**Six-axis robot arm with a gripper for bundles of empty bags**

**Who needs it and why**
- Bag-filling plants and the builders of their packing lines, who order from our catalogue.
- People now lift bundles of empty bags from pallets to the bag placer all day. The work is heavy, dull and dusty.

**What it must do**
- Lift bundles of up to 5 kg and 45 mm thick off a stack.
- Pick from 150 to 1,500 mm above the floor, 1,200 mm from the robot's upright axis, with the bundle level.
- For buyers who fit their own tool: 25 kg at the bare tool flange, and 1,600 mm from the upright axis to the wrist centre.
- Turn at least 300° about the upright axis, to serve pallets on several sides.
- Axis speeds, from the floor up: 210, 210, 265, 420, 420 and 720°/s.
- Keep hold of the bundle, and stay where it is, if air or power fails.

**Limits**
- Whole robot, with its gripper and all that it stands on: at most 400 kg.
- Foot on the floor: within 600 x 600 mm.
- Paper and cement dust, several shifts a day.
- ISO 10218-1.

**What it must fit**
- Stands already in the field: four M16 bolts on a 298 mm square.
- Tools already in the field: 50 H7 bore, twelve M4 on a 62 mm circle, one 4 mm dowel 30 mm from the centre.
- Our control cabinet: 200 V three-phase servo power, 90 V DC for brakes, 5 V for encoders, 24 V signals.
- Works air at 6 bar.

**Volume and maker**
- 5,000 a year.
- We build industrial robots, with our own foundry work, machining and assembly. We hob and grind straight teeth, but have no machine for curved-tooth angle gears.

The designer's answer:

Axes are counted J1 to J6 from the floor up.

**What the brief asks of the joints**

Two load cases matter, and they never add: 25 kg at the bare flange, or this gripper with 5 kg in its jaws. Link masses are estimates: upper arm 30 kg, elbow 40, forearm 17, wrist 4, gripper 6.

- J2, arm level: (30 x 0.4 + 40 x 0.94 + 17 x 1.4 + 4 x 1.76 + 25 x 1.85 m) x 9.81 = about 1,240 Nm.
- J3: 25 kg at 1.0 m gives 245 Nm, the forearm and wrist about 130 and the elbow's own imbalance about 40, so about 415 Nm.
- J5, gripper: 5 kg at 512 mm gives 25 Nm and the gripper about 17, so 42 Nm.

**1. Arm lengths and stand height**

J2 stands 75 mm out from J1. The upper arm is 840 mm, the elbow offset 215 and the forearm 890. Reach to the wrist centre is 75 + 840 + √(215² + 890²) = 1,831 mm.

With the jaws level, the wrist centre lies 486 mm above them and 159 mm nearer the robot. For the 1,500 mm pick it must be 1,836 mm from J2 if the arm stands on the floor, and the arm gives 1,756. A 400 mm pedestal cuts that to 1,510 mm.

**2. One upper arm beside the turret**

A fork round the turret would share the load between two bearings, but would close the side where the motor and harness lie. A single arm swings past the turret, and the elbow steps back inward, so that the forearm runs in the plane of J1. The reducers' own bearings carry J1, J2 and J3.

**3. Iron below, aluminium above**

Base and turret are grey iron, since their weight hardly loads a drive. Upper arm, elbow, forearm and wrist are A356. The upper arm is a closed box with 11 mm walls, because an open channel twists too easily. Two narrow windows pass the harness.

**4. Three large drives**

J1 to J3 use cycloidal reducers, which take shock loads and have little play. Plain gear trains would need extra bearings and a means of taking up backlash.

| Axis | Motor x ratio x efficiency | Rated / peak | Motor speed |
|---|---|---|---|
| J1 | 12 Nm x 98.6 x 0.8 | 950 / 2,450 Nm | 3,450 rpm |
| J2 | limited by reducer | 1,380 / 3,000 Nm | 5,060 rpm |
| J3 | limited by reducer | 465 / 1,020 Nm | 5,570 rpm |

These motors may run at 6,000 rpm. J1 carries no weight but must start about 225 kg m² at full stretch, its own rotor included: 2,450 / 225 = 10.9 rad/s², or 0.34 s to full speed.

J1 needs a hollow centre for cables, so its motor stands 140 mm off the axis. A 38-tooth pinion drives a 102-tooth gear round a pipe of 62 mm bore.

Nine M10 screws on an 84 mm circle join the J3 reducer to the arm. At 36 kN each and a friction of 0.15 they hold 2,000 Nm, twice the peak.

**5. Wrist motors behind, a free bore through**

Motors at the wrist would fill the space that tool hoses need. The J4 motor hangs inside the elbow, under the forearm's axis; those of J5 and J6 lie in a bulge of the forearm. Spur gears lead to hypoid sets, which give ratios of 24 to 32 in one step. J6 has a bevel pair of 1.4:1 after its set. We can't cut hypoid teeth, so matched pairs are bought and set with shims.

- J4: 1.2 Nm x 73.4 x 0.7 = 62 Nm, at 5,140 rpm.
- J5: 1.2 Nm x 75.7 x 0.68 = 62 Nm, at 5,300 rpm.
- J6: 1.2 Nm x 53.4 x 0.66 = 42 Nm, at 6,400 of 6,500 rpm.

Crossed-roller bearings carry all three axes.

**6. A blade and a roller hold the bundle**

Suction would lift the top bag and leave the rest. Jaws that squeeze two opposite edges would buckle limp bags. So a blade slides 131 mm under one edge, and a roller presses the bundle onto the blade's rubber pad. The opening is 52 mm.

A 25 mm cylinder with a 10 mm rod pulls with 412 mm² x 0.6 MPa = 247 N. On a 128 mm crank that gives about 29 Nm, or 300 N at the roller on a thick bundle, and up to an estimated 450 N on a thin one. Two faces at a friction of 0.4 hold 240 N against a weight of 49 N. A one-way clutch lets the bundle in and locks against its way out.

Each valve stays as it is without current, and a check valve traps the air. Every motor has a spring-applied brake.

**7. Cables that turn with the joints**

A harness laid outside all along the arm would catch on stacks. Ours rises through J1, loops beside J2, runs inside the upper arm and loops again at J3. In J1, 960 mm of loose strands must take ±170°, which is 177° a metre; the cable makers' limits for constant twisting have to be checked against that before release.

Tool lines pass through J4, a conduit and the hollow flange. The conduit's rear sleeve glides 140 mm in the J4 pipe, to pay out what the bent wrist draws.

**8. Stops and dust**

J2 and J3 end on urethane rings round hardened pins, 1.5 to 2° past their limits. Pins and rings are changed after a crash. Lip seals close the wrist joints and J1's cable pipe, and the three large reducers must come with seals of their own; O-rings, sealant and a panel gasket close the fixed ones round gears, motors and plugs.

**Making 5,000 a year**

- Base, turret, arm, elbow, forearm and wrist case: sand castings, since cores form their rooms or undercuts. The tilting housing is sand-cast too, without a core. Seats are milled.
- End shields, J6 cap and shaft carrier: gravity die castings, small and without deep cores.
- Spur gears: 16MnCr5, turned, hobbed, case-hardened, bores ground.
- Hubs, pipes, spacers and bushes: turned.
- Brackets, panels and most gripper plates: laser-cut, some bent.
- Elbow cover and encoder caps: moulded, with draft. Shroud: two vacuum-formed ABS halves.
- Pedestal: sawn pipe welded between two plates.
- Bought: motors, reducers, hypoid and bevel sets, bearings, seals, cylinders, valves, rail guide.

**Assembly and service**

1. Weld the pedestal. Join J1 reducer, turret, cable pipe and base, and bolt them on.
2. Bolt the J2 reducer to the upper arm and both to the turret; add the first two motors.
3. Build the elbow with forearm and J4 gears on a bench; join it to the arm through the J3 reducer.
4. Build the wrist with its motors and slide it into the forearm.
5. Pass the wrist harness in with the J4 pipe; fit boxes and arm harness.
6. Mount the gripper, then the connector panel, covers and shroud.

A hatch in the forearm reaches the plugs of the J5 and J6 motors. The battery cells are changed from outside the base.

**Check against the brief**

- 5 kg bundle: to be tested with stiff bags. With the load at the jaws, J5 takes 42 Nm of the 52 I allow at the wrist, so a bundle's centre may lie (52 - 42) / 49 = 0.2 m beyond them.
- 45 mm thick: met, 52 mm.
- Pick heights: met by geometry. The wrist centre lies 1,510 mm from J2 for the high pick and √(966² + 189²) = 984 mm for the low one, and the arm gives 1,756. At about 400 mm the wrist runs straight and J4 and J6 turn about one line, so moves there must be planned joint by joint.
- 25 kg at the flange: J2 about 1,240 of 1,380 Nm, J3 about 415 of 465. To be tested, because J1's bearing must take an estimated 3,080 Nm of tilt and its 3,920 Nm rating awaits confirmation.
- Reach: met, 1,831 mm.
- Turn: met, 340°.
- Speeds: met by ratio for each axis alone; J6 has only 1.5% in hand. J5 also turns J6's gears, so J6 must run slower while J5 moves the unfavourable way.
- Grip and pose without air or power: not met if a gripper hose splits; otherwise to be tested.
- Mass: about 332 kg by estimate; to be weighed.
- Foot: met, 500 x 500 mm.
- Stand, tool and air connections: met, with four M16 on a 298 mm square; a 50 H7 bore, twelve M4 on 62 mm and a 4 mm dowel at 30 mm; and cylinders sized for 6 bar.
- Cabinet: met for voltage, at 200, 90, 5 and 24 V. Its amplifier has yet to be checked for the 14.5 A, with peaks of 37 A, that J1 and J2 each draw.
- Dust: to be tested.
- Several shifts a day: not shown. The J2 and J3 ratings assume a mean 10 rpm; the lives of reducers, gears and bearings must be worked out for the real work cycle.
- 5,000 a year: not shown until casting, machining and assembly times are added up.
- ISO 10218-1: to be tested. The mechanical J1 stop is an option; its threads are there.

Weak spots: the conduit bends to an estimated 65 mm inside radius with the gripper hanging straight down and 85 mm at the J5 limits, and is a wear part. This stays open: if its maker's least radius for moving use is larger, the conduit or its path must change. J5 reaches those limits only with the gripper turned crosswise.

I don't accept what a worn conduit can do to the hoses inside it: they lie beyond the check valve, so one that splits lets the bundle fall. Before release, the closing port of each gripper cylinder must get a pilot-operated check valve with a hand vent that can be worked from outside the shroud, and the grip must be tested with a hose cut. I have yet to work out where the valves fit between the frame plates, since both cylinders swing there, how pilot hoses reach them from the opening ports, and how a hand gets at the vents through the shroud. The model still lacks these valves and their vents.

design.py (build123d, millimetres) builds the pieces and their assembly, and ends with product, the parts list, where each made piece names the folder of its shop programs. Its other words: bodies: what moves as one, the first standing still; joins: how the copies of a body hold; joints: a tree, each at 0 in the pose drawn; loops: pins that close a linkage; couples: gears, screws, belts and cables; order: each copy with the way it comes from, and how far; show: about six seconds of the product at work; stands: false if it is held, hung or bolted down; mounted: what a wall, door or bench holds; yearly: how many are made in a year; spec: the ratings, loads, sizes and flows of such a product; drives: what moves each axis; tools: tool points with their payload; harnesses: wires and cables with their ends, holds and runs, cut to length; tolerances: datums, sizes and fits that matter, by piece. Part 1 of 5:

FILE: design.py
import functools
import math
from dataclasses import dataclass, replace

from build123d import *


ADD, CUT, KEEP = Mode.ADD, Mode.SUBTRACT, Mode.INTERSECT

# ---------------------------------------------------------------- axes and pose
PEDESTAL_H = 400
J2_OUT, J2_UP, UPPER_ARM, ELBOW_UP, FOREARM, FLANGE_OUT = 75, 425, 840, 215, 890, 90
SWING, LEAN, RISE = -90, 43, 6  # turret from the base's front, upper arm backward, forearm upward

BASE = Pos(0, 0, PEDESTAL_H)
ARM = BASE * Pos(-J2_OUT, 0, J2_UP) * Rot(0, LEAN, 0)
ELBOW = ARM * Pos(0, 0, UPPER_ARM) * Rot(0, RISE - LEAN, 0)
FORE = ELBOW * Pos(0, 0, ELBOW_UP)
CASE = FORE * Pos(-FOREARM, 0, 0)
WRIST = CASE * Rot(0, -RISE, 0)
TOOL = WRIST * Pos(0, 0, -FLANGE_OUT)

# ---------------------------------------------------------------- shop standards
PITCH = {3: 0.5, 4: 0.7, 5: 0.8, 6: 1, 8: 1.25, 10: 1.5, 12: 1.75, 16: 2, 34: 1.5}
CLEAR = {3: 3.4, 4: 4.5, 5: 5.5, 6: 6.6, 8: 9, 10: 11, 12: 13.5, 16: 18}
HEAD = {3: 5.5, 4: 7, 5: 8.5, 6: 10, 8: 13, 10: 16, 12: 18, 16: 24}
SINK = {3: 6.5, 4: 8, 5: 10, 6: 11, 8: 14, 10: 18, 12: 20, 16: 32}
SOCKET = {3: 2.5, 4: 3, 5: 4, 6: 5, 8: 6, 10: 8, 12: 10, 16: 14}
LEAD = 0.5  # lead-in chamfer of bores, spigots and shaft ends
SLIP, TIGHT, SHRUNK = 0.04, 0.02, 0.08  # play of a spigot, interference of a small pressed hub and of a large one
K5, RING_PLAY, NIP = 0.01, 0.03, 0.15  # interference of bearing rings and dowels; play of a clamped ring; how far it stands proud of its seat
SHIM, PRELOAD = 0.5, 0.02  # nominal shim, picked at assembly to set a mesh; what the inner spacer of a bearing pair lacks in length
CORD, GLAND_DEPTH = 2, 1.6  # O-rings, squeezed by a fifth
DRAFT = 1.5
STOCK = 3  # on machined faces of castings


# ---------------------------------------------------------------- sketch planes and features
def on_x(x=0, y=0, z=0):
    """Sketched in (y, z), normal +x."""
    return Plane((x, y, z), (0, 1, 0), (1, 0, 0))


def on_y(y=0, x=0, z=0):
    """Normal +y: the axis of round features."""
    return Plane((x, y, z), (1, 0, 0), (0, 1, 0))


def side(y=0, x=0, z=0):
    """Sketched in (x, z), normal -y."""
    return Plane((x, y, z), (1, 0, 0), (0, -1, 0))


def on_z(z=0, x=0, y=0):
    return Plane((x, y, z), (1, 0, 0), (0, 0, 1))


def back(plane):
    """The same plane from behind; its second coordinate changes sign."""
    return Plane(plane.origin, plane.x_dir, -plane.z_dir)


def spot(frame, *at):
    return [round(v, 4) for v in (frame * Pos(*(at or (0, 0, 0)))).position]


def way(frame, toward):
    return [round(v, 6) for v in (frame * Pos(toward)).position - frame.position]


def flipped(points):
    return [(p[0], -p[1], *p[2:]) for p in points]


def polar(r, angle):
    return r * math.cos(math.radians(angle)), r * math.sin(math.radians(angle))


def circle(d, count, start=0, step=None):
    return [polar(d / 2, start + k * (step or 360 / count)) for k in range(count)]


def grid(us, vs):
    return [(u, v) for u in us for v in vs]


def rect(u0, u1, v0, v1, r=0):
    return [(u0, v0, r), (u1, v0, r), (u1, v1, r), (u0, v1, r)]


def octagon(flats, diagonal, r=0):
    a, b = flats / 2, diagonal / math.sqrt(2) - flats / 2
    return [(u, v, r) for u, v in ((a, -b), (a, b), (b, a), (-b, a), (-a, b), (-a, -b), (-b, -a), (b, -a))]


def corners(points):
    """Each corner (u, v[, radius]) of an outline, with the directions into and out of it."""
    spots = [Vector(*p[:2]) for p in points]
    for k, p in enumerate(points):
        yield spots[k], (spots[k] - spots[k - 1]).normalized(), (spots[(k + 1) % len(spots)] - spots[k]).normalized(), p[2] if len(p) > 2 else 0


def inset(points, by):
    turn = math.copysign(1, sum(a[0] * b[1] - a[1] * b[0] for a, b in zip(points, [*points[1:], points[0]])))
    moved = []
    for at, a, b, r in corners(points):
        to = at + Vector(-a.Y - b.Y, a.X + b.X) * (turn * by / (1 + a.dot(b)))
        moved.append((to.X, to.Y, r and max(r - by * turn * math.copysign(1, a.cross(b).Z), 0.5)))
    return moved


def sketch(plane, points, smooth=False):
    """A face inside lines and corner arcs, or inside one closed spline."""
    if smooth:
        spots = [Vector(*p[:2]) for p in points]
        return plane * Face(Wire([Edge.make_spline(spots, periodic=True, parameters=list(range(len(spots) + 1)))]))
    arcs = []
    for at, a, b, r in corners(points):
        half = math.acos(max(-1, min(1, a.dot(b)))) / 2
        arcs.append((at - a * (r * math.tan(half)), at + (b - a).normalized() * (r / math.cos(half) - r), at + b * (r * math.tan(half))) if r else (at,))
    edges = []
    for arc, following in zip(arcs, [*arcs[1:], arcs[0]]):
        if len(arc) == 3:
            edges.append(Edge.make_three_point_arc(*arc))
        if (following[0] - arc[-1]).length > 1e-6:
            edges.append(Edge.make_line(arc[-1], following[0]))
    return plane * Face(Wire(edges))


def blend(sections, mode=ADD, ruled=True, smooth=False):
    """A loft through (plane, outline) sections."""
    add(Solid.make_loft([sketch(plane, points, smooth).outer_wire() for plane, points in sections], ruled), mode=mode, clean=False)


def eased(rows, at):
    """The sizes at one station of a table {station: sizes}, on curves that pass through its rows and never overshoot them."""
    marks, table = list(rows), list(rows.values())
    rates = [[(v - u) / (b - a) for u, v in zip(rows[a], rows[b])] for a, b in zip(marks, marks[1:])]
    slopes = [rates[0], *([2 * p * q / (p + q) if p * q > 0 else 0 for p, q in zip(a, b)] for a, b in zip(rates, rates[1:])), rates[-1]]
    k = sum(mark < at for mark in marks[1:-1])
    step = marks[k + 1] - marks[k]
    t = (at - marks[k]) / step
    return [(1 - t) ** 2 * ((1 + 2 * t) * a + t * step * p) + t * t * ((3 - 2 * t) * b + (t - 1) * step * q) for a, b, p, q in zip(table[k], table[k + 1], slopes[k], slopes[k + 1])]


def slope(height, draft=DRAFT):
    return abs(height) * math.tan(math.radians(draft))


def pad(plane, points, height, mode=ADD, draft=0, edge=0):
    """An extrusion, drafted away from its plane, with a rounded far edge."""
    if draft:
        solid = Solid.make_loft([sketch(plane, points).outer_wire(), sketch(plane.offset(height), inset(points, slope(height, draft))).outer_wire()], True)
    else:
        solid = Solid.extrude(sketch(plane, points), plane.z_dir * height)
    if edge:
        solid = solid.fillet(edge, [e for e in solid.edges() if abs(plane.to_local_coords(e @ 0.5).Z - height) < 1e-4])
    add(solid, mode=mode)


def block(x0, x1, y0, y1, z0, z1, mode=ADD, r=0):
    pad(on_z(z0), rect(x0, x1, y0, y1, r), z1 - z0, mode)


def creases(part):
    """The edges at which two faces meet at an angle."""
    normals = {}
    for face in part.faces():
        for edge in face.edges():
            normals.setdefault(edge, []).append(face.normal_at(edge @ 0.5))
    return [edge for edge, ways in normals.items() if ways[0].get_angle(ways[-1]) > 3]


def draft_ends(x0, x1):
    """Draft on the two end faces of a casting that parts at y = 0."""
    by = slope(150, 1.05)
    pad(on_z(-400), [(x0, 0), (x0 + by, 150), (x1 - by, 150), (x1, 0), (x1 - by, -150), (x0 + by, -150)], 800, KEEP)


def spin(plane, profile, mode=ADD):
    """A revolve of (radius, height) points about the plane's normal."""
    revolve(sketch(Plane(plane.origin, plane.x_dir, -plane.y_dir), profile), Axis(plane.origin, plane.z_dir), mode=mode)


def rod(plane, d, z0, z1, mode=ADD):
    add(Solid.make_cylinder(d / 2, z1 - z0, plane.offset(z0)), mode=mode)


def cone(plane, d0, d1, z0, z1, mode=ADD):
    spin(plane, [(0, z0), (d0 / 2, z0), (d1 / 2, z1), (0, z1)], mode)


@dataclass
class Turned:
    """A turned shape. outer and bore read along the axis: height, diameter, height, diameter, ..., height."""
    outer: tuple
    bore: tuple = ()
    plane: Plane = None
    edge: float = LEAD

    def line(self, inside=False):
        """(radius, height) points of the outside or the bore, every open edge chamfered."""
        row, way = (self.bore, -1) if inside else (self.outer, 1)
        if not row:
            return [(0, self.outer[0]), (0, self.outer[-1])]
        heights, radii, points = row[::2], [d / 2 for d in row[1::2]], []
        for k, r in enumerate(radii):
            first, last = (min(self.edge, (r - radii[n]) * way) if 0 <= n < len(radii) else self.edge for n in (k - 1, k + 1))
            points += [(r - way * first, heights[k]), (r, heights[k] + first)] if first > 0 else [(r, heights[k])]
            points += [(r, heights[k + 1] - last), (r - way * last, heights[k + 1])] if last > 0 else [(r, heights[k + 1])]
        return [at for k, at in enumerate(points) if math.dist(at, points[k - 1]) > 1e-6]


def turn(shape):
    spin(shape.plane or Plane.XY, shape.line() + shape.line(True)[::-1])


@dataclass
class Pocket:
    """A milled face: all that stands up to height over the outline goes. open: nothing stands beside it."""
    plane: Plane
    points: list
    height: float
    open: bool = False
    through: bool = False

    def solids(self):
        return [Solid.extrude(sketch(self.plane, self.points), self.plane.z_dir * self.height)]


def facing(plane, points, height=STOCK + 1):
    return Pocket(plane, points, height, open=True)


@dataclass
class Bore:
    """Seats in line: (diameter, depth) steps from the mouth. cored: the hole that the blank has; over: stock above the mouth."""
    plane: Plane
    steps: list
    cored: float = 0
    over: float = 0
    through: bool = False

    def solids(self):
        profile, top = [(0, self.over)], self.over
        for k, (d, depth) in enumerate(self.steps):
            profile += [(d / 2 + LEAD, top), (d / 2, top - LEAD)] if k == 0 and not self.over else [(d / 2, top)]
            profile.append((d / 2, top := -depth))
        upright = Plane(self.plane.origin, self.plane.x_dir, -self.plane.y_dir)
        return [Solid.revolve(sketch(upright, [*profile, (0, top)]), 360, Axis(self.plane.origin, self.plane.z_dir))]


@dataclass
class Holes:
    """Holes from a plane down. kind: drill, flat (a counterbore), ream or tap."""
    plane: Plane
    points: list
    d: float
    depth: float
    kind: str = "drill"
    through: bool = False
    pilot: float = 0

    @property
    def drilled(self):
        return self.pilot or self.depth + (0 if self.through else {"tap": 2 * PITCH.get(self.d, 0), "ream": 1}.get(self.kind, 0))

    @property
    def core(self):
        return round({"tap": self.d - PITCH.get(self.d, 0) + 0.01, "ream": self.d - 0.2}.get(self.kind, self.d), 1)

    def solids(self):
        profile = [(0, 0), (self.d / 2, 0), (self.d / 2, -self.depth)]
        if self.drilled > self.depth:
            profile += [(self.core / 2, -self.depth), (self.core / 2, -self.drilled)]
        point = 0 if self.through or self.kind == "flat" else self.core / 2 * math.tan(math.radians(20))
        hole = Solid.revolve(sketch(Plane.XZ, [*profile, (0, -self.drilled - point)]), 360, Axis.Z)
        return [self.plane.location * Pos(u, v) * hole for u, v in self.points]


@dataclass
class Groove:
    """The groove of an O-ring in a face."""
    plane: Plane
    bore: float

    @property
    def seat(self):
        return self.plane.offset(-GLAND_DEPTH / 2).location

    @property
    def walls(self):
        return self.bore / 2 - 0.2, self.bore / 2 + CORD + 0.4

    def solids(self):
        section = rect(*self.walls, -GLAND_DEPTH, 0)
        return [self.plane.location * Solid.revolve(sketch(Plane.XZ, section), 360, Axis.Z)]


def listed(features):
    return [one for feature in features for one in (feature if isinstance(feature, list) else [feature])]


def machine(*features):
    for feature in listed(features):
        add(feature.solids(), mode=CUT, clean=False)


FASTENINGS = []


@dataclass(eq=False)
class Screws:
    """A pattern of screws. plane: under the heads; grip: to where the thread begins; sunk: depth of the counterbore; on: (body, frame) of each use."""
    d: int
    length: int
    plane: Plane
    points: list
    grip: float
    on: list
    sunk: float = 0
    kind: str = "Screw"

    def __post_init__(self):
        FASTENINGS.extend((self, use) for use in range(len(self.on)))

    @property
    def name(self):
        return f"{self.kind} M{self.d}x{self.length}"

    def moved(self, by):
        return replace(self, plane=Plane(by * self.plane.location), on=[])

    def clear(self, depth=None, start=0):
        holes = [Holes(self.plane.offset(-start), self.points, CLEAR[self.d], (depth or self.grip) - start, through=True)]
        return [Holes(self.plane.offset(self.sunk), self.points, SINK[self.d], self.sunk, "flat")] * bool(self.sunk and not start) + holes

    def tapped(self, through=0, pilot=0):
        depth = through or math.ceil(self.length - self.grip + 2 * PITCH[self.d])
        return Holes(self.plane.offset(-self.grip), self.points, self.d, depth, "tap", bool(through), pilot)


@dataclass
class Dowels:
    """Dowels across a joint face. Each is pressed, sunk deep, into the piece behind the plane."""
    d: int
    plane: Plane
    points: list
    sunk: float

    def seats(self):
        return Holes(self.plane, self.points, self.d, self.sunk, "ream")

    def blind(self, depth):
        return Holes(back(self.plane), flipped(self.points), self.d, depth, "ream")

    def through(self, thick):
        return Holes(self.plane.offset(thick), self.points, self.d, thick, "ream", True)

    def places(self, frame):
        return [frame * self.plane.location * Pos(u, v, -self.sunk) for u, v in self.points]


@dataclass
class Gear:
    """A spur gear of 20 degrees pressure angle; key: width of the keyway and its reach from the axis."""
    module: float
    teeth: int
    z0: float
    z1: float
    bore: float
    hub: tuple = ()
    key: tuple = ()

    @property
    def backlash(self):
        return 0.08 * self.module

    @property
    def blank(self):
        row = (self.z0, self.module * (self.teeth + 2), self.z1)
        if self.hub:
            d, z = self.hub
            row = (z, d, *row) if z < self.z0 else (*row, d, z)
        return Turned(row, (row[0], self.bore, row[-1]), edge=0.3)


def cut_teeth(gear):
    pitch, angle = gear.module * gear.teeth / 2, math.radians(20)
    base, root, tip = pitch * math.cos(angle), pitch - 1.25 * gear.module, pitch + 1.2 * gear.module

    def flank(r, way):
        roll = math.acos(min(base / r, 1))
        half = (math.pi * gear.module / 2 + gear.backlash) / (2 * pitch) + math.tan(roll) - roll - math.tan(angle) + angle
        return Vector(*polar(r, way * math.degrees(half)), gear.z0)

    low = max(base, root + 0.2 * gear.module)
    edges = [Edge.make_line(flank(r, -1), flank(r, 1)) for r in (root, tip)]
    for way in (-1, 1):
        edges += [Edge.make_line(flank(root, way), flank(low, way)), Edge.make_three_point_arc(*(flank(r, way) for r in (low, pitch, tip)))]
    gap = Solid.extrude(Face(Wire(edges)), (0, 0, gear.z1 - gear.z0))
    add([Rot(0, 0, (k + 0.5) * 360 / gear.teeth) * gap for k in range(gear.teeth)], mode=CUT, clean=False)
    if gear.key:
        block(0, gear.key[1], -gear.key[0] / 2, gear.key[0] / 2, gear.blank.outer[0], gear.blank.outer[-1], CUT)


def meshed(driver_at, driver, at, gear):
    """The place of a gear, turned so that its gaps meet the driver's teeth."""
    mine, theirs = (at.inverse() * driver_at).position, (driver_at.inverse() * at).position
    toward, away = (math.degrees(math.atan2(v.Y, v.X)) for v in (mine, theirs))
    return at * Rot(0, 0, toward + (180 + away * driver.teeth) / gear.teeth)


@dataclass
class Plate:
    """Laser-cut sheet on a plane. holes: (u, v, d); windows: outlines; finish: holes that are tapped or reamed."""
    plane: Plane
    points: list
    thick: float
    holes: list = ()
    windows: list = ()
    finish: list = ()


def cut_plate(plate):
    pad(plate.plane, plate.points, plate.thick)
    for u, v, d in plate.holes:
        rod(Plane(plate.plane.location * Pos(u, v)), d, 0, plate.thick, CUT)
    for window in plate.windows:
        pad(plate.plane, window, plate.thick, CUT)
    machine(*plate.finish)


@dataclass
class Angle:
    """A bent bracket: the foot lies on z = 0 toward -x, the leg stands behind x = 0. Spans run along y; holes are (x, y, d) and (y, z, d)."""
    foot: float
    foot_span: tuple
    leg: float
    leg_span: tuple
    foot_holes: list
    leg_holes: list = ()
    finish: list = ()
    thick: float = 6
    radius: float = 8
    bend: float = 90

    @property
    def leg_plane(self):
        outer = self.thick + self.radius
        return Plane(Pos(-outer, 0, outer) * Rot(0, 90 - self.bend, 0) * on_x(self.radius, 0, -outer).location)

    def foot_outline(self, end):
        (a, b), (c, d), relief = self.foot_span, self.leg_span, -2 * self.thick - self.radius
        return [(end, d), *([(relief, d), (relief, b, 3)] if b > d else []), (-self.foot, b, 3), (-self.foot, a, 3), *([(relief, a, 3), (relief, c)] if a < c else []), (end, c)]


def bend_angle(angle):
    t, r, (y0, y1) = angle.thick, angle.radius, angle.leg_span
    cut_plate(Plate(Plane.XY, angle.foot_outline(-t - r), t, angle.foot_holes))
    revolve(sketch(on_x(-t - r), rect(y0, y1, 0, t)), Axis((-t - r, 0, t + r), (0, -1, 0)), angle.bend)
    cut_plate(Plate(angle.leg_plane, [(y0, t + r), (y1, t + r), (y1, angle.leg, 3), (y0, angle.leg, 3)], t, angle.leg_holes, finish=angle.finish))


def through(screws, points=None):
    return [(u, v, CLEAR[screws.d]) for u, v in points or screws.points]


ON_BASE, ON_TURRET, ON_ARM, ON_ELBOW = [("base", BASE)], [("turret", BASE)], [("upper arm", ARM)], [("elbow", ELBOW)]
ON_FORE, ON_CASE, ON_WRIST, ON_TOOL = [("forearm", FORE)], [("forearm", CASE)], [("wrist", WRIST)], [("tool", TOOL)]
CENTRE = [(0, 0)]
BRACKET_T, CLAMP_PITCH, CLAMP_H = Angle.thick, 33, 36  # harness clamp DIN 3015, group 3


def clamp_holes(height):
    """Threads for a harness clamp on the leg of a bracket."""
    return Holes(on_x(0, 0, height), grid((-CLAMP_PITCH / 2, CLAMP_PITCH / 2), (0,)), 6, BRACKET_T, "tap", True)


def on_leg(bracket, height):
    return bracket * Plane((0, 0, height), (0, 0, 1), (1, 0, 0)).location


# ---------------------------------------------------------------- main motors: 136 flange, 110 pilot, M8 on a 145 circle
LONG_MOTOR, SHORT_MOTOR, MOTOR_FLANGE, MOTOR_PILOT, MOTOR_SHAFT, SHAFT_OUT = 212, 127, 14, 110, 24, 33
MOTOR_SECTION = octagon(136, 130, 3)
PILOT_SEAT = (MOTOR_PILOT, 6.6)  # the pilot, 5 long, squeezes an O-ring on the floor of its seat
J1_CENTRES, J1_MOTOR_ANGLE, J1_SEAT, J2_SEAT, J3_SEAT = 140, -45, 283, 42, 0
J1_MOTOR = Pos(*polar(J1_CENTRES, J1_MOTOR_ANGLE), J1_SEAT) * Rot(0, 0, J1_MOTOR_ANGLE - 90)
J2_MOTOR = side(J2_SEAT, -J2_OUT, J2_UP).location * Rot(0, 0, 225)
J3_MOTOR = side(J3_SEAT).location * Rot(0, 0, 180)
MOTORS = [("turret", BASE * J1_MOTOR), ("turret", BASE * J2_MOTOR), ("elbow", ELBOW * J3_MOTOR)]
MOTOR_ENDS = [(body, at * Pos(0, 0, length)) for (body, at), length in zip(MOTORS, (LONG_MOTOR, LONG_MOTOR, SHORT_MOTOR))]
SHIELD_T, CAP_TOP, POWER_SOCKET, SIGNAL_SOCKET = 10, 43, -22, 29
BRAKE_ROOM, BRAKE_SEAT, ENCODER_PILOT, STUB_D, STUB_END, STUB_FLAT = 105, -3, 20, 10, 24, 4.5
LEAD_WAY, BRAKE_HEADER, BRAKE_LEADS = 22, 66, (-45, 0, -14)  # the bore from the brake's room to the back of the power socket, the header in it, and where the leads leave the coil
SHIELD_RING, CAP_GROOVE = 108, Groove(on_z(SHIELD_T), 82)  # O-rings under the shield and the cap
PLUG_NECK, NECK_CORD, NECK_GLAND, NECK_FLOOR = 13, 1.5, 15.4, 38.7  # the O-ring between the cap and the encoder's plug
MOTOR_SCREWS = Screws(8, 25, on_z(MOTOR_FLANGE), circle(145, 4, 45), MOTOR_FLANGE, MOTORS)
SHIELD_SCREWS = Screws(5, 16, on_z(4.5), grid((-57, 57), (-22, 22)), 4.5, MOTOR_ENDS, 5.5)
BRAKE_SCREWS = Screws(4, 12, on_z(BRAKE_SEAT + 5), circle(62, 3), 5, MOTOR_ENDS, SHIELD_T - BRAKE_SEAT - 5)
HUB_SCREW = Screws(4, 12, on_z(STUB_END + 4), CENTRE, 4, [(f"J{n} rotor", at) for n, (_, at) in enumerate(MOTOR_ENDS, 1)])
ENCODER_SCREWS = Screws(3, 8, on_z(SHIELD_T + 3), circle(60, 2, 90), 3, MOTOR_ENDS)
CAP_SCREWS = Screws(4, 10, on_z(SHIELD_T + 4), circle(94, 4, 45), 4, MOTOR_ENDS)
SHIELD, SHIELD_SPIGOT = (on_z(), MOTOR_SECTION, SHIELD_T), (BRAKE_ROOM - SLIP, BRAKE_SEAT, 0)
SHIELD_CUTS = [SHIELD_SCREWS.clear(), BRAKE_SCREWS.clear(), ENCODER_SCREWS.tapped(SHIELD_T - BRAKE_SEAT), CAP_SCREWS.tapped(), CAP_GROOVE,
               Bore(back(on_z(BRAKE_SEAT)), [(ENCODER_PILOT, SHIELD_T - BRAKE_SEAT)], through=True)]
CAP_ROOM, CAP_DRAFT, INSIDE_R = (on_z(SHIELD_T), octagon(75, 75, 3), CAP_TOP - SHIELD_T - 3), 0.6, 1.5
PLUG_OUT, PLUG_TAIL, ENCODER_MOUTH = 102, 72, 36.5
POWER_PLUGS = [at * Pos(0, 0, POWER_SOCKET) * Rot(angle, 0, 0) for (_, at), angle in zip(MOTOR_ENDS, (0, 0, -90))]
SIGNAL_PLUGS = [at * Pos(0, 0, SIGNAL_SOCKET) * Rot(angle, 0, 0) for (_, at), angle in zip(MOTOR_ENDS, (180, 0, 0))]


def make_main_stator(length):
    with BuildPart() as p:
        pad(on_z(), octagon(136, 164, 3), MOTOR_FLANGE)
        pad(on_z(MOTOR_FLANGE), inset(MOTOR_SECTION, 1), length - MOTOR_FLANGE)
        for z0, z1 in ((MOTOR_FLANGE, 44), (45.5, length - 42), (length - 40.5, length)):
            pad(on_z(z0), MOTOR_SECTION, z1 - z0)
        turn(Turned((-5, MOTOR_PILOT - SLIP, 1)))
        rod(on_x(0, 0, length + POWER_SOCKET), 28, 60, 82)
        spin(Plane.XY, [(0, -5), *Turned((-5, 30.2, 12, 72, length - 46, 24.2, length - 36, BRAKE_ROOM, length), edge=0).line(), (0, length)], CUT)
        rod(on_x(0, 0, length + POWER_SOCKET), LEAD_WAY, 45, BRAKE_HEADER + 7, CUT)
        pad(on_x(BRAKE_HEADER, 0, length + POWER_SOCKET), rect(-3.5, 3.5, -4.5, 4.5), 7)
        machine(MOTOR_SCREWS.clear(), SHIELD_SCREWS.moved(Pos(0, 0, length)).tapped(), Groove(on_z(length), SHIELD_RING))
    return p.part


def rotor_threads(length):
    return [Holes(back(on_z(-SHAFT_OUT)), CENTRE, 6, 18, "tap"), HUB_SCREW.moved(Pos(0, 0, length)).tapped()]


def make_main_rotor(length):
    with BuildPart() as p:
        turn(Turned((-SHAFT_OUT, MOTOR_SHAFT, -8, 30, 14, 70, length - 48, 24, length - 4, STUB_D, length + STUB_END)))
        block(8, 15, -4, 4, -31, -10)  # key DIN 6885, 8 x 7
        block(8, 15, -4, 4, length - 34, length - 16)
        block(STUB_FLAT, STUB_D, -5, 5, length + 7, length + STUB_END, CUT)
        machine(rotor_threads(length))
    return p.part


def make_main_brake():
    with BuildPart() as p:
        turn(Turned((-35, 96, -30, 80, -25, 96, BRAKE_SEAT), (-35, 42, -30, 74, -25, 42, BRAKE_SEAT)))
        x, y, z = BRAKE_LEADS
        block(x - 5, x + 3, y, y + 30, z - 6, z + 6, CUT)
        machine(BRAKE_SCREWS.tapped())
    return p.part


def make_brake_hub():
    """The keyed hub with its friction disc."""
    with BuildPart() as p:
        turn(Turned((-35, 40, -29.8, 73, -25.2, 40, -15), (-35, MOTOR_SHAFT + SLIP, -15)))
        block(0, 15.3, -4, 4, -35, -15, CUT)
    return p.part


def make_end_shield():
    with BuildPart() as p:
        pad(*SHIELD, draft=DRAFT)
        rod(Plane.XY, *SHIELD_SPIGOT)
        machine(*SHIELD_CUTS)
    return p.part


def make_main_encoder():
    with BuildPart() as p:
        turn(Turned((SHIELD_T - 3, ENCODER_PILOT - TIGHT, SHIELD_T, 68, SHIELD_T + 3, 50, 37)))
        rod(on_x(0, 0, SIGNAL_SOCKET), 14, 20, ENCODER_MOUTH)
        rod(on_x(0, 0, SIGNAL_SOCKET), 12, 28, ENCODER_MOUTH, CUT)
        rod(Plane.XY, 15.4, 0, 37, CUT)
        machine(ENCODER_SCREWS.clear())
    return p.part


def make_encoder_hub():
    """The encoder's blind hollow shaft: driven by the flat of the rotor, and drawn onto it by the middle screw."""
    with BuildPart() as p:
        turn(Turned((8, 15, STUB_END + 4), (8, STUB_D + TIGHT, STUB_END, CLEAR[4], STUB_END + 4), edge=0.3))
        block(STUB_FLAT + K5, 6, -3, 3, 9, STUB_END)
    return p.part


def plug_port(end, mode=CUT):
    rod(on_x(0, 0, SIGNAL_SOCKET), PLUG_NECK + 0.3, 34, end, mode)
    rod(on_x(0, 0, SIGNAL_SOCKET), NECK_GLAND, NECK_FLOOR, end, mode)


def make_encoder_cap():
    with BuildPart() as p:
        pad(on_z(SHIELD_T), octagon(92, 106, 4), 4, draft=CAP_DRAFT, edge=1)
        pad(on_z(SHIELD_T), octagon(82, 82, 5), CAP_TOP - SHIELD_T, draft=CAP_DRAFT, edge=3)
        for angle, v in grid(range(45, 360, 90), (-6, 6)):  # ribs beside the screws
            blend([(Plane(Rot(0, 0, angle) * Pos(0, v, z)), rect(38, reach, -half, half)) for z, reach, half in ((SHIELD_T + 3, 50, 1.3), (CAP_TOP - 5, 44, 0.9))])
        pad(*CAP_ROOM, CUT, CAP_DRAFT, INSIDE_R)
        block(-11, 11, -25, 25, CAP_TOP - 0.6, CAP_TOP, CUT, 2)
        plug_port(45)
        machine(CAP_SCREWS.clear())
    return p.part


def make_power_plug():
    with BuildPart() as p:
        turn(Turned((70, 35, 84, 30, 88, 33, 92, 26, PLUG_OUT), plane=on_x(), edge=1))
        pad(side(14, PLUG_OUT), [(-14, -14, 2), (14, -14, 2), (14, 14, 13), (-14, 14, 2)], 28)
        turn(Turned((-PLUG_TAIL, 17, -54, 26, -40, 22, -34, 27, -24, 23, -10), plane=on_z(0, PLUG_OUT), edge=1))
        rod(on_x(), 28, 70, 82, CUT)
    return p.part


def make_signal_plug():
    with BuildPart() as p:
        pad(on_x(41), rect(-18, 18, -9, 9, 3), 18, edge=3)
        turn(Turned((29, 12, ENCODER_MOUTH, PLUG_NECK, 42), plane=on_x(), edge=0.3))
        turn(Turned((16, 14, 28, 9, 34), plane=on_y(0, 50)))
    return p.part


# ---------------------------------------------------------------- pedestal and base
BASE_SIDE, BASE_PITCH, BASE_FOOT, BASE_TOP, BASE_WALL = 343, 298, 22, 150, 14
TOP_T, FOOT_T, COLUMN_D, COLUMN_WALL = 12, 20, 324, 8
BASE_PLAN = octagon(BASE_SIDE, 466, 6)
BASE_SEAT, BASE_WASHER = 19, (17, 30, 3)
BASE_BOLTS = Screws(16, 65, on_z(BASE_SEAT + BASE_WASHER[2]), grid(*[(-BASE_PITCH / 2, BASE_PITCH / 2)] * 2), BASE_SEAT + BASE_WASHER[2], ON_BASE)
BASE_CORNERS = [Pocket(Plane(Rot(0, 0, angle) * Pos(BASE_PITCH / 2, BASE_PITCH / 2, BASE_SEAT)), rect(-18, 44, -18, 44, 18), 4) for angle in range(0, 360, 90)]
PEDESTAL_TOP = Plate(on_z(), BASE_PLAN, TOP_T, [*through(BASE_BOLTS), (0, 0, 60)])
PEDESTAL_FOOT = Plate(on_z(), rect(-250, 250, -250, 250, 25), FOOT_T, [(*p, 22) for p in grid((-205, 205), (-205, 205))])
COLUMN_H = PEDESTAL_H - TOP_T - FOOT_T
BELL = [(BASE_FOOT - 2, 143, 58), (138, 127, 92), (BASE_TOP + STOCK, 120, 112)]  # height, half width, corner radius
BOX_HALF, BOX_FRONT, BOX_BACK, BOX_LOW, BOX_TOP = 112, 185, 244, 20, 196
LUG_LOW, J1_STOP_SEAT = 126, on_z(145, 0, -134)  # the optional J1 stop is screwed on here, its dog into the flange of the reducer
J1_CARRIER_SCREWS = Screws(12, 45, back(on_z(126)), circle(150, 12, 15), 24, ON_BASE, 4)
PANEL_T, GASKET_T, GASKET_FITTED = 4, 2, 1.6
BOX_FACE = BOX_BACK - GASKET_FITTED
PANEL_SCREWS = Screws(5, 16, on_y(BOX_BACK + PANEL_T), flipped(grid((-99, 99), (34, 108, 182))), PANEL_T + GASKET_FITTED, ON_BASE)
EARTH_SCREWS = Screws(6, 10, back(on_x(-BOX_HALF + 2)), flipped([(204, 56), (204, 76)]), 0, ON_BASE)
# Grease for J1 goes in at the base, rises through the reducer, and leaves by either plug of the turret
GREASE_AT, GREASE_D = polar(80, 210), 6.8
BASE_PLUG = Screws(8, 10, back(on_x(-123, GREASE_AT[1], 134)), CENTRE, 0, ON_BASE, 7)
GREASE_WAYS = [BASE_PLUG.tapped(pilot=58), Holes(on_z(BASE_TOP), [GREASE_AT], GREASE_D, 17)]
BASE_TOOLING = Holes(on_z(BASE_FOOT), grid((-160, 160), (-90, 90)), CLEAR[6], BASE_FOOT + STOCK, through=True)  # holds the casting on the mill
BASE_CUTS = [
    facing(back(on_z()), rect(-176, 176, -176, 176)), Pocket(back(on_z(BASE_FOOT)), rect(170, 194, -40, 40, 11), BASE_FOOT + 4),  # foot and locating face
    J1_CARRIER_SCREWS.clear(),
    facing(on_z(BASE_TOP), rect(-128, 128, -128, 128)), Bore(on_z(BASE_TOP), [(110, 9), (72, 28)], through=True), BASE_CORNERS, BASE_BOLTS.clear(start=BASE_WASHER[2]),
    facing(on_y(BOX_FACE), flipped(rect(-115, 115, BOX_LOW - 2, BOX_TOP + 2)), 8), PANEL_SCREWS.tapped(),
    Pocket(EARTH_SCREWS.plane, flipped(rect(192, 258, 42, 88, 11)), 2), EARTH_SCREWS.tapped(), BASE_PLUG.clear()[0], GREASE_WAYS,
    Pocket(J1_STOP_SEAT, rect(-46, 46, -24, 8, 11), 9), Holes(J1_STOP_SEAT, grid((-24, 0, 24), (0,)), 8, 12, "tap")]


def make_plate(plate):
    with BuildPart() as p:
        cut_plate(plate)
    return p.part


def make_angle(angle):
    with BuildPart() as p:
        bend_angle(angle)
    return p.part


def make_round(shape, *cuts):
    with BuildPart() as p:
        turn(shape)
        machine(*cuts)
    return p.part


def make_gear(gear, *cuts):
    with BuildPart() as p:
        turn(gear.blank)
        machine(*cuts)
        cut_teeth(gear)
    return p.part


def make_pedestal_foot():
    return make_plate(PEDESTAL_FOOT)


def make_pedestal_column():
    return make_round(Turned((0, COLUMN_D, COLUMN_H), (0, COLUMN_D - 2 * COLUMN_WALL, COLUMN_H), edge=0))


def make_pedestal_top():
    return make_plate(PEDESTAL_TOP)


@functools.cache
def base_skin():
    with BuildPart() as p:
        pad(on_z(-STOCK), BASE_PLAN, BASE_FOOT + STOCK, draft=DRAFT, edge=3)
        blend([(on_z(z), rect(-half, half, -half, half, r)) for z, half, r in BELL])
        fillet([e for e in creases(p.part) if any(abs((e @ 0.5).Z - z) < 0.01 for z in (BASE_FOOT, BELL[1][0]))], 9)
        pad(on_z(BOX_LOW), rect(-110, 110, 20, 230, 34), 127, draft=3, edge=22)  # cable tunnel
        pad(on_z(BOX_LOW), rect(-BOX_HALF, BOX_HALF, BOX_FRONT - 3, BOX_FACE + 5.5, 5), BOX_TOP - BOX_LOW, draft=1.2)
        pad(on_z(LUG_LOW), [(-80, -90, 8), (-38, -146, 8), (62, -146, 8), (84, -90, 8)], 20, draft=DRAFT, edge=6)  # seat of the optional J1 stop
    return p.part


@functools.cache
def base_room():
    """The bell and the tunnel to the connector panel."""
    with BuildPart() as p:
        blend([(on_z(z), rect(-half, half, -half, half, r)) for z, half, r in ((-STOCK, 146 - BASE_WALL, 42), (BASE_TOP - 27, 129 - BASE_WALL, 74))])
        for roof, length in ((130, 150), (BASE_TOP - 27, 200)):  # lower at the bell, so that all of the reducer's screws have a seat
            pad(side(BOX_BACK + 10), rect(-88, 88, 36, roof, 16), length)
        pad(side(BOX_BACK + 10), rect(-90, 90, 34, BOX_TOP - 12, 10), BOX_BACK - BOX_FRONT - 2)
    return p.part


def make_base():
    with BuildPart() as p:
        add(base_skin())
        add(base_room(), mode=CUT)
        machine(*BASE_CUTS, BASE_TOOLING)
    return p.part


# The connector panel and all that it carries
PANEL_FACE = BOX_BACK + PANEL_T
# Heavy-duty housings of two sizes, 16B for the motors and 10B for the signals, so that neither hood fits the other's socket
SOCKET_PLACES, SOCKET_PITCHES = [(28, 66), (38, 122)], (103, 83)
BASE_SOCKETS = [on_y(PANEL_FACE, x, z).location for x, z in SOCKET_PLACES]
# The trunk's clamp stands beside the J1 axis on a strap of the panel, and comes out with it
STRAP_Z, STRAP_REACH, STRAP_X, TRUNK_X = 40, 159, -68, 53
BASE_STRAP_AT, BASE_CLAMP = (Pos(*at) * Rot(0, 0, 90) for at in ((0, BOX_BACK, STRAP_Z), (TRUNK_X, BOX_BACK - STRAP_REACH, STRAP_Z + BRACKET_T)))
BASE_STRAP_SCREWS = Screws(5, 12, on_y(PANEL_FACE), flipped(grid((STRAP_X,), (68, 84))), PANEL_T, ON_BASE)
BASE_STRAP = Angle(STRAP_REACH + 14, (-TRUNK_X - 26, -STRAP_X + 11), 54, (-STRAP_X - 11, -STRAP_X + 11), [],
                   finish=[BASE_STRAP_SCREWS.moved(BASE_STRAP_AT.inverse()).tapped(BRACKET_T), replace(clamp_holes(0), plane=Plane((-STRAP_REACH, -TRUNK_X, BRACKET_T), (0, 1, 0), (0, 0, 1)))])
BATTERY_AT = on_y(PANEL_FACE, -50, 132).location
AIR_INLET = on_y(PANEL_FACE, -45, 55).location * Rot(0, 0, 90)
BACKUP_AT = side(BOX_BACK - 8, 36, 163).location
BOARD_T, BOARD_GAP = 1.6, 8
BACKUP_BOARD, JUNCTION_BOARD, LIGHT_BOARD = (70, 30), (110, 80), (76, 34)


def board_holes(size):
    return grid(*[(4.5 - s / 2, s / 2 - 4.5) for s in size])


def holes_for(plane, screws, frames):
    """Where a unit's screws meet the plate that carries it."""
    return [tuple(plane.to_local_coords((at * screws.plane.location * Pos(u, v)).position))[:2] for at in frames for u, v in screws.points]


SOCKET_SCREWS = [Screws(4, 8, on_z(4), grid((-pitch / 2, pitch / 2), (-16, 16)), 4, [("base", BASE * at)]) for at, pitch in zip(BASE_SOCKETS, SOCKET_PITCHES)]
HOOD_SCREWS = [Screws(4, 12, on_z(22), circle(pitch + 5, 2), 6, screws.on) for screws, pitch in zip(SOCKET_SCREWS, SOCKET_PITCHES)]
BATTERY_SCREWS = Screws(4, 8, on_z(4), grid((0,), (-46, 46)), 4, [("base", BASE * BATTERY_AT)])
BATTERY_LID_SCREW = Screws(4, 12, on_z(69), CENTRE, 3, [("base", BASE * BATTERY_AT)])
BACKUP_SCREWS = Screws(3, 14, on_z(BOARD_T), board_holes(BACKUP_BOARD), BOARD_T + BOARD_GAP, [("base", BASE * BACKUP_AT)])
PANEL = Plate(side(PANEL_FACE), rect(-107, 107, BOX_LOW + 2, BOX_TOP - 2, 5), PANEL_T, [*through(PANEL_SCREWS, flipped(PANEL_SCREWS.points + BASE_STRAP_SCREWS.points)), (-50, 132, 14)],
              [rect(x + 6.5 - pitch / 2, x - 6.5 + pitch / 2, z - 17, z + 17, 3) for (x, z), pitch in zip(SOCKET_PLACES, SOCKET_PITCHES)],
              [[Holes(side(BOX_BACK), holes_for(side(), screws, [at]), 4, PANEL_T, "tap", True) for screws, at in zip([*SOCKET_SCREWS, BATTERY_SCREWS], [*BASE_SOCKETS, BATTERY_AT])],
               Holes(side(BOX_BACK), holes_for(side(), BACKUP_SCREWS, [BACKUP_AT]), 3, PANEL_T, "tap", True), Holes(side(BOX_BACK), [(-45, 55)], 12.5, PANEL_T, through=True)])
PANEL_GASKET = Plate(side(BOX_FACE + GASKET_T), PANEL.points, GASKET_T, through(PANEL_SCREWS, flipped(PANEL_SCREWS.points)), [rect(-91, 91, 33, BOX_TOP - 11, 10)])
CELLS = grid((-18, 18), (-18, 18))


def make_connector_panel():
    return make_plate(PANEL)


def make_panel_gasket():
    return make_plate(PANEL_GASKET)


def make_base_strap():
    return make_angle(BASE_STRAP)


def make_base_socket(n):
    half = SOCKET_PITCHES[n] / 2 - 5.5
    with BuildPart() as p:
        block(-half - 10, half + 10, -22, 22, 0, 4, r=4)
        block(-half, half, -20, 20, 4, 26, r=5)
        block(-half - 13, half + 13, -6, 6, 0, 16, r=4)
        block(3 - half, half - 3, -15, 15, -10, 0, r=3)
        machine(SOCKET_SCREWS[n].clear(), HOOD_SCREWS[n].tapped())
    return p.part


def make_cable_hood(n):
    half = SOCKET_PITCHES[n] / 2 - 5.5
    with BuildPart() as p:
        pad(on_z(16), rect(-half - 3, half + 3, -23, 23, 7), 52, edge=8)
        turn(Turned((66, 30, 76, 26, 88)))
        block(-half - 13, half + 13, -6, 6, 16, 22, r=4)
        block(-half, half, -20, 20, 16, 26, CUT, 5)
        machine(HOOD_SCREWS[n].clear())
    return p.part


def make_battery_box():
    with BuildPart() as p:
        block(-38, 38, -38, 38, 0, 66, r=14)
        block(-10, 10, -52, 52, 0, 4, r=5)
        machine(Holes(on_z(66), CELLS, 34.4, 61.5, "flat"), BATTERY_SCREWS.clear(), BATTERY_LID_SCREW.tapped())
    return p.part


def make_battery_lid():
    with BuildPart() as p:
        pad(on_z(66), rect(-38, 38, -38, 38, 14), 3, edge=1.5)
        machine(BATTERY_LID_SCREW.clear())
    return p.part


def make_board(size):
    return make_plate(Plate(on_z(), rect(-size[0] / 2, size[0] / 2, -size[1] / 2, size[1] / 2), BOARD_T, [(*p, 3.2) for p in board_holes(size)]))


def make_backup_board():
    return make_board(BACKUP_BOARD)


# ---------------------------------------------------------------- J1 drive
TURRET_LOW, DECK, GEAR_ROOM, GEAR_ROOF, PIPE_D = 222, 280, 212, 268, 70
J1_CASE_SCREWS = Screws(8, 40, back(on_z(197)), circle(233, 16, 11.25), TURRET_LOW - 197, ON_TURRET, 45)
CENTRE_GEAR = Gear(2, 102, 250, 266, 80 + SLIP, (87, GEAR_ROOF))
J1_PINION = Gear(2, 38, -SHAFT_OUT - 0.5, -15, MOTOR_SHAFT + SLIP, (40, -8), (8, 15.3))
CENTRE_AT = meshed(BASE * J1_MOTOR, J1_PINION, BASE, CENTRE_GEAR)
CENTRE_SCREWS = Screws(6, 20, on_z(259), circle(106, 6), 9, [("J1 gear", CENTRE_AT)], 7)
PINION_SCREW = Screws(6, 16, back(on_z(-SHAFT_OUT - 3.5)), CENTRE, 3.5, [("J1 rotor", BASE * J1_MOTOR)])
J1_CARRIER = Turned((145, 110 - SLIP, BASE_TOP, 190, 219), (145, 72, 185, 100.2, 219))
J1_GREASE_WAY = Holes(on_z(219), [GREASE_AT], GREASE_D, 219 - BASE_TOP, through=True)
J1_CASE = Turned((152, 250, 188, 275, TURRET_LOW, GEAR_ROOM - SLIP, TURRET_LOW + 14), (152, 190.2, TURRET_LOW + 14), edge=1)  # the spigot leads the turret onto the centre bearing
J1_INPUT = Turned((186, 100, 232, 124, 250, 80 + K5, 278), (186, 74, 278))
CENTRE_INNER, CENTRE_OUTER = Turned((0, 88, 3, 94, 7, 88, 10), (0, 80, 10), edge=0.3), Turned((0, 100, 10), (0, 90, 2.95, 94.1, 7.05, 90, 10), edge=0.3)
PIPE_TOP, BOOT_NECK, BOOT_H, BOOT_WALL = 303, 24, 6, 2
BOOT_BORE = PIPE_D - 1.5
CABLE_PIPE = Turned((141, 109.8, 145, PIPE_D + 1, 272, PIPE_D, PIPE_TOP), (141, 62, PIPE_TOP), edge=1)  # the seal's track is induction-hardened and plunge-ground


def make_centre_gear():
    return make_gear(CENTRE_GEAR, CENTRE_SCREWS.clear())


def make_j1_pinion():
    return make_gear(J1_PINION)


def make_cable_pipe():
    return make_round(CABLE_PIPE)


def make_pipe_boot():
    """It shuts the top of the cable pipe; the greased trunk turns in its neck."""
    inside = [(BOOT_BORE / 2, -9), (BOOT_BORE / 2, 0), (BOOT_NECK / 2, BOOT_H - 4), (BOOT_NECK / 2, BOOT_H)]
    with BuildPart() as p:
        spin(Plane.XY, inside + [(r + BOOT_WALL, z + rise) for (r, z), rise in zip(inside, (0, BOOT_WALL, BOOT_WALL, 0))][::-1])
    return p.part


# ---------------------------------------------------------------- turret and J2 drive
CHEEK_IN, CHEEK_OUT, CHEEK_TOP, ARM_IN, ARM_OUT = 55, 105, 538, 130, 177
J2_AXIS = on_y(0, -J2_OUT, J2_UP)
TURRET_PARTING, BELLY_TOP = DECK - 7, 335

BOWL = {  # height: radii of the foot, the belly and the lobe under the J1 motor, at every 15 degrees
    TURRET_LOW - STOCK: (143, 135, 129, 126, 126, 126, 125, 127, 136, 151, 153, 150, 148, 147, 146, 146, 146, 146, 146, 146, 146, 146, 146, 146),
    231: (145, 137, 131, 128, 127, 127, 126, 128, 137, 153, 156, 153, 151, 150, 149, 149, 149, 149, 149, 150, 152, 157, 152, 148),
    247: (148, 140, 133, 129, 128, 128, 127, 129, 139, 160, 169, 168, 163, 159, 156, 155, 155, 154, 154, 157, 166, 180, 166, 153),
    262: (151, 141, 134, 130, 129, 129, 128, 130, 140, 166, 186, 184, 174, 168, 163, 160, 159, 158, 158, 166, 194, 197, 194, 162),
    DECK: (153, 142, 135, 131, 130, 130, 129, 131, 141, 169, 198, 193, 182, 173, 166, 162, 160, 159, 160, 179, 223, 211, 223, 176),
    305: (153, 142, 135, 131, 129, 127, 125, 128, 141, 170, 203, 197, 185, 175, 167, 162, 160, 159, 160, 180, 225, 213, 225, 177),
    BELLY_TOP: (153, 142, 135, 131, 129, 127, 125, 128, 141, 170, 205, 198, 186, 175, 167, 162, 160, 159, 160, 180, 225, 213, 225, 177),
    445: (150, 139, 132, 128, 126, 124, 122, 125, 138, 166, 199, 195, 183, 172, 164, 159, 157, 156, 157, 176, 217, 209, 217, 172),
    550: (148, 137, 130, 126, 124, 122, 120, 123, 134, 158, 186, 188, 179, 170, 162, 157, 155, 154, 155, 172, 209, 205, 209, 168)}
BOWL_SECTIONS = (219, 227, 235, 244, 253, 263, 274, 287, 303, 322, 344, 370, 400, 430, 460, 490, 520, 550)
CHEEK_SIDE = [(-200, 200), (230, 200), (230, DECK + 6), (50, DECK + 6), (36, 478, 120), (-22, CHEEK_TOP + STOCK, 30), (-114, CHEEK_TOP + STOCK, 30), (-180, 482, 130), (-200, 300)]
CHEEK_FRONT = [(140, 200), (140, 546), (52, 546), (49, 498, 60), (12, 452, 90), (-14, 370, 200), (-52, 302, 70), (-120, DECK + 0.5, 90), (-230, DECK + 0.5), (-230, 200)]
CHEEK_BACK = [(CHEEK_OUT + 8, DECK - 2, 3), (CHEEK_OUT + 2, 550), (150, 550), (150, DECK - 2)]
MOTOR_BAY = [(-166, CHEEK_IN - 8, 14), (-166, -18, 90), (-84, -120, 90), (0, -146), (220, -146), (220, 150), (51, 150), (51, CHEEK_IN - 8)]
SCALLOPS = [(235, 330, [(177, 220), (189, 259, 9), (160, 273)]), (252, 230, [(74, 232), (81, 260, 6), (64, 272)])]  # direction and distance of an axis; profile about it
PINION_BOSS = [(0, 233), (24, 233, 12), (46, 243, 8), (58, TURRET_PARTING + 1), (0, TURRET_PARTING + 1)]
J2_CARRIER_SCREWS = Screws(12, 55, back(J2_AXIS.offset(70)), circle(124, 12, 25), CHEEK_OUT - 70, ON_TURRET, 70 - CHEEK_IN)
J2_PLATE_SCREWS = Screws(8, 25, back(J2_AXIS.offset(J2_SEAT)), circle(160, 4, 45), CHEEK_IN - J2_SEAT, ON_TURRET)
J2_CASE_SCREWS = Screws(8, 35, side(114), circle(204, 16, 11.25), ARM_IN - 114, ON_ARM)
EYE_AT = on_z(CHEEK_TOP, -97, 78)
# The buffer on the upper arm meets a lug and a horn of the turret, 1.5 and 2 degrees past the limits of J2
FRONT_STOP, REAR_STOP = -46, 352  # from the J2 axis; above the base
STOP_LUG, STOP_HORN = rect(FRONT_STOP - J2_OUT - STOCK, -80, 96, 126.5, 3), [(34, 62, 8), (72, 72, 8), (100, 100, 8), (100, 124, 4), (58, 124, 4), (58, 100, 4), (34, 96, 8)]
EYE_SEATS = [on_z(REAR_STOP - 1, 78, 94), on_z(DECK - 1, 130, 0)]  # for two more eyes, so that the slings stand round the centre of mass
J2_NIPPLE = Screws(8, 10, on_z(CHEEK_TOP, -54, 78), CENTRE, 0, ON_TURRET)
J1_FILLER = Screws(12, 12, side(-151, 3, 262), CENTRE, 0, ON_TURRET, 11, "Plug")
REAR_FLAT = 123  # the seat of the harness bracket and of the grease outlet, outside the threads of the J1 screws
J1_OUTLET = Screws(8, 8, on_y(REAR_FLAT, -30, 256), CENTRE, 0, ON_TURRET, kind="Plug")
TURRET_BRACKET_AT = Plane((8, REAR_FLAT, TURRET_LOW + 2), (0, 0, -1), (0, 1, 0)).location
TURRET_BRACKET = Angle(42, (-66, 26), 97, (-26, 26), [*((-30, y, CLEAR[6]) for y in (-4, 14)), (-30, -54, 8)], finish=[clamp_holes(79)])  # tied under its ear, the harness clears the arm
TURRET_BRACKET_SCREWS = Screws(6, 14, Plane(TURRET_BRACKET_AT * Pos(0, 0, BRACKET_T)), [h[:2] for h in TURRET_BRACKET.foot_holes[:2]], BRACKET_T, ON_TURRET)
DECK_CLAMP, FRONT_CLAMP = Pos(90, 28, DECK + 42) * Rot(0, 0, 20), Pos(-18, -112, DECK + 3) * Rot(0, 0, 70)
TURRET_CUTS = [
    facing(back(on_z(TURRET_LOW)), rect(-156, 156, -156, 156)),
    Bore(back(on_z(TURRET_LOW)), [(GEAR_ROOM, GEAR_ROOF - 6 - TURRET_LOW)], 190), Bore(back(on_z(GEAR_ROOF - 6)), [(GEAR_ROOM, 6)], over=0.5),
    Bore(back(on_z(GEAR_ROOF)), [(100 + RING_PLAY, 10), (90, 18), (74, 25)], through=True), J1_CASE_SCREWS.tapped(),  # the centre bearing's outer ring floats
    Pocket(Plane(J1_MOTOR), rect(-73, 73, -70, 73, 11), STOCK + 1), Bore(Plane(J1_MOTOR), [PILOT_SEAT, (84, 35), (32, 44)]), MOTOR_SCREWS.moved(J1_MOTOR).tapped(),
    *[[Pocket(Plane(at), rect(-20, 20, -32, 32, 11), STOCK + 1), Holes(Plane(at * Rot(0, 0, 90)), clamp_holes(0).points, 6, 9, "tap")] for at in (DECK_CLAMP, FRONT_CLAMP)],
    facing(on_z(CHEEK_TOP), rect(-135, -15, 48, 110)), Holes(EYE_AT, CENTRE, 10, 20, "tap"), J2_NIPPLE.tapped(pilot=77), J1_OUTLET.tapped(pilot=25),
    Pocket(J2_AXIS.offset(CHEEK_OUT), rect(-135, 129, -130, J2_UP - DECK - 14, 11), 10), Bore(J2_AXIS.offset(CHEEK_OUT), [(90, CHEEK_OUT - CHEEK_IN + 6)], through=True),
    Pocket(J2_AXIS.offset(CHEEK_OUT), rect(-135, FRONT_STOP, 110, 196, 11), 23),  # room for the buffer
    *[[Holes(seat.offset(1), CENTRE, 25, 1, "flat"), Holes(seat, CENTRE, 10, 20, "tap")] for seat in EYE_SEATS],
    TURRET_BRACKET_SCREWS.tapped(), Bore(back(J2_AXIS.offset(CHEEK_IN - 1)), [(180, 1)], 90, 16), J2_CARRIER_SCREWS.clear(), J2_PLATE_SCREWS.tapped(), J1_FILLER.clear()[0], J1_FILLER.tapped(pilot=48)]
TURRET_FLAT = Pocket(Plane(TURRET_BRACKET_AT), rect(-84, 8, -70, 84, 11), 14)
TURRET_SIDE_HOLES = [Holes(Plane(Pos(at) * Rot(0, 0, 20) * back(on_x()).location), CENTRE, 6, 9, "tap") for at in ((-188, 7, 406), (-182, -18, 355))]
DECK_SCREWS = Screws(6, 10, Plane(Pos(-92, -16, DECK + 13) * Rot(0, 0, 115)), grid((-7.5, 7.5), (0,)), 0, ON_TURRET)  # for a user's cable tie
J2_PLATE = Turned((J2_SEAT, 178, CHEEK_IN, 90 - SLIP, CHEEK_IN + 4), (J2_SEAT, MOTOR_PILOT, J2_SEAT + PILOT_SEAT[1], 50, CHEEK_IN + 4), J2_AXIS)
J2_PLATE_CUTS = [J2_PLATE_SCREWS.clear(), MOTOR_SCREWS.moved(J2_MOTOR).tapped(CHEEK_IN - J2_SEAT)]
J2_CARRIER = Turned((100, 90 - SLIP, CHEEK_OUT, 160, 138), (100, 46, 138), J2_AXIS)
J2_CASE = Turned((107, 184, 114, 222, ARM_IN, 186 - SLIP, 162), (107, 160.2, 138.2, 26, 162), on_y(), 1)
J2_INPUT_END, J3_INPUT_END = 100, 70
J2_DRAW_BOLT = Screws(6, 80, back(on_z(-J2_INPUT_END)), CENTRE, J2_INPUT_END - SHAFT_OUT, [("J2 rotor", BASE * J2_MOTOR)])
J3_DRAW_BOLT = Screws(6, 50, back(on_z(-J3_INPUT_END)), CENTRE, J3_INPUT_END - SHAFT_OUT, [("J3 rotor", ELBOW * J3_MOTOR)])


@functools.cache
def turret_skin():
    with BuildPart() as p:
        blend([(on_z(z), [polar(r, 15 * k) for k, r in enumerate(eased(BOWL, z))]) for z in BOWL_SECTIONS], ruled=False, smooth=True)
        pad(on_x(-230), CHEEK_FRONT, 460, KEEP)
        fillet([e for e in creases(p.part) if (e @ 0.5).Z > DECK], 6)
        pad(side(150), CHEEK_SIDE, 400, KEEP)
        pad(on_x(-230), CHEEK_BACK, 460, CUT)
        blend([(on_z(DECK), MOTOR_BAY), (on_z(550), inset(MOTOR_BAY, -slope(550 - DECK, 1.1)))], CUT)
        for angle, reach, profile in SCALLOPS:
            spin(on_z(0, *polar(reach, angle)), [(0, profile[0][1]), *profile, (0, profile[-1][1])], CUT)
        seat = Plane(J1_MOTOR).offset(-J1_SEAT)
        spin(seat, PINION_BOSS)
        pad(seat.offset(DECK - 4), octagon(130, 162, 14), J1_SEAT + STOCK - DECK + 4, draft=5)
        for plan, top in ((STOP_LUG, DECK + 12), (STOP_HORN, REAR_STOP)):
            blend([(on_z(TURRET_PARTING - 16), inset(plan, 0.5)), (on_z(TURRET_PARTING), plan), (on_z(top), inset(plan, slope(top - TURRET_PARTING, 1.1)))])
        cone(Plane.XY, 124, 116, DECK, 293)
        pad(DECK_SCREWS.plane.offset(-13), rect(-17, 17, -9, 9, 6), 13, draft=5)
        for at in (DECK_CLAMP, FRONT_CLAMP):
            pad(Plane(at).offset(DECK - at.position.Z), rect(-16, 16, -28, 28, 8), at.position.Z - DECK + STOCK, draft=2)
    return p.part


def make_turret():
    with BuildPart() as p:
        add(turret_skin(), clean=False)
        machine(*TURRET_CUTS, TURRET_SIDE_HOLES, DECK_SCREWS.tapped(), TURRET_FLAT)
    return p.part


def make_j2_motor_plate():
    return make_round(J2_PLATE, *J2_PLATE_CUTS)


def make_input_gear(end):
    """The input gear of a cycloidal reducer, bored and keyed for the motor."""
    with BuildPart() as p:
        turn(Turned((-end, 24, 14 - end, 44, -8), (-end, 6.6, -SHAFT_OUT - 1, MOTOR_SHAFT + SLIP, -8)))
        block(0, 15.3, -4, 4, -SHAFT_OUT, -8, CUT)
    return p.part


def make_turret_bracket():
    return make_angle(TURRET_BRACKET)


def make_lifting_eye():
    with BuildPart() as p:
        turn(Turned((-17, 10, 0, 22, 6)))
        with Locations(Pos(0, 0, 23) * Rot(90, 0, 0)):
            Torus(16, 4)
    return p.part


# ---------------------------------------------------------------- upper arm
ARM_TILT, ARM_PARTING, ARM_EDGE = 2, 146, 10
ARM_FRONT = [(-90, 106), (-59, 191), (-34, 294), (-22, 412), (-26, 517), (-40, 625), (-64, 754)]
ARM_REAR = [(117, 760), (148, 649), (167, 540), (176, 423), (174, 298), (160, 190), (139, 80)]
HUB_R, HEAD_R, HEAD_OFFSET = 120, 86, 6
ARM_FACE = Plane(Pos(0, ARM_IN, HUB_R) * Rot(ARM_TILT, 0, 0) * side(0, 0, -HUB_R).location)  # the inner face leans toward the elbow
ARM_BACK = back(ARM_FACE.offset(ARM_IN - ARM_OUT))
ARM_CAMBER = {  # the inner face is cambered, and swells toward the elbow. z: x and y of its ridge, and its fall 100 beside that
    -140: (0, 131, 0.5), 60: (10, 131, 1), 135: (20, 130.5, 3), 200: (29, 127.5, 5), 300: (46, 123.5, 8), 435: (54, 119, 8.5), 590: (40, 118, 8.5), 650: (28, 114.5, 9), 710: (14, 107, 9), 770: (6, 104, 7), 960: (6, 103, 5)}
CAMBER_SECTIONS = range(-140, 961, 44)
ARM_SHOULDER = [(0, 0), (10, 0.3), (20, 1), (28, 3), (35, 7.5), (42, 17)]  # the flanks round off into the back: height over the parting, and how far they are drawn in
ARM_COLLAR = [(0, 116), (103, 116), (89, 101, 50), (62, 89, 12), (0, 89)]  # radius and y, about a middle 47 under J3
COLLAR_AT = on_y(0, 0, UPPER_ARM - 47)
STOP_TOOTH = [(-47, 697, 8), (-28, 696, 8), (14, 728, 8), (8, 756, 8), (-30, 750, 8), (-47, 730, 8)]
STOP_NOTCH = [(-27, 762, 2), (-16, 700, 2), (2, 706, 2), (-10, 762, 2)]
# A closed, cored box whose back swells between the hubs; the harness passes two narrow windows, led through a hand hole
ARM_WALL, ARM_SWELL, SWELL_DRAFT = 11, 19, 35
ARM_CROWN = ARM_BACK.offset(ARM_SWELL)
SWELL_SIDE = [(-75, 110, 24), (-27, 285, 600), (-12, 430, 800), (-31, 625, 900), (-58, 772, 24), (108, 772, 24), (165, 540, 800), (173, 320, 700), (137, 110, 24)]
ARM_POCKET = [(-52, 155, 20), (-18, 290, 600), (-5, 430, 800), (-24, 625, 900), (-45, 740, 20), (109, 740, 20), (158, 540, 800), (166, 320, 700), (139, 155, 20)]
CABLE_WINDOW, WINDOW_PLACES, HAND_HOLE = rect(-20, 20, -45, 45, 19), [(62, 235), (38, 675)], rect(48, 104, 392, 478, 27)
ARM_WINDOWS = [HAND_HOLE, *([(x + u, z + v, r) for u, v, r in CABLE_WINDOW] for x, z in WINDOW_PLACES)]
# The harness is clamped before and behind the windows, and on a boss under the hand hole; an earth wire of its own bonds the casting
CLAMP_BOSS = 11
ARM_FLOOR = ARM_IN - ARM_OUT + ARM_WALL
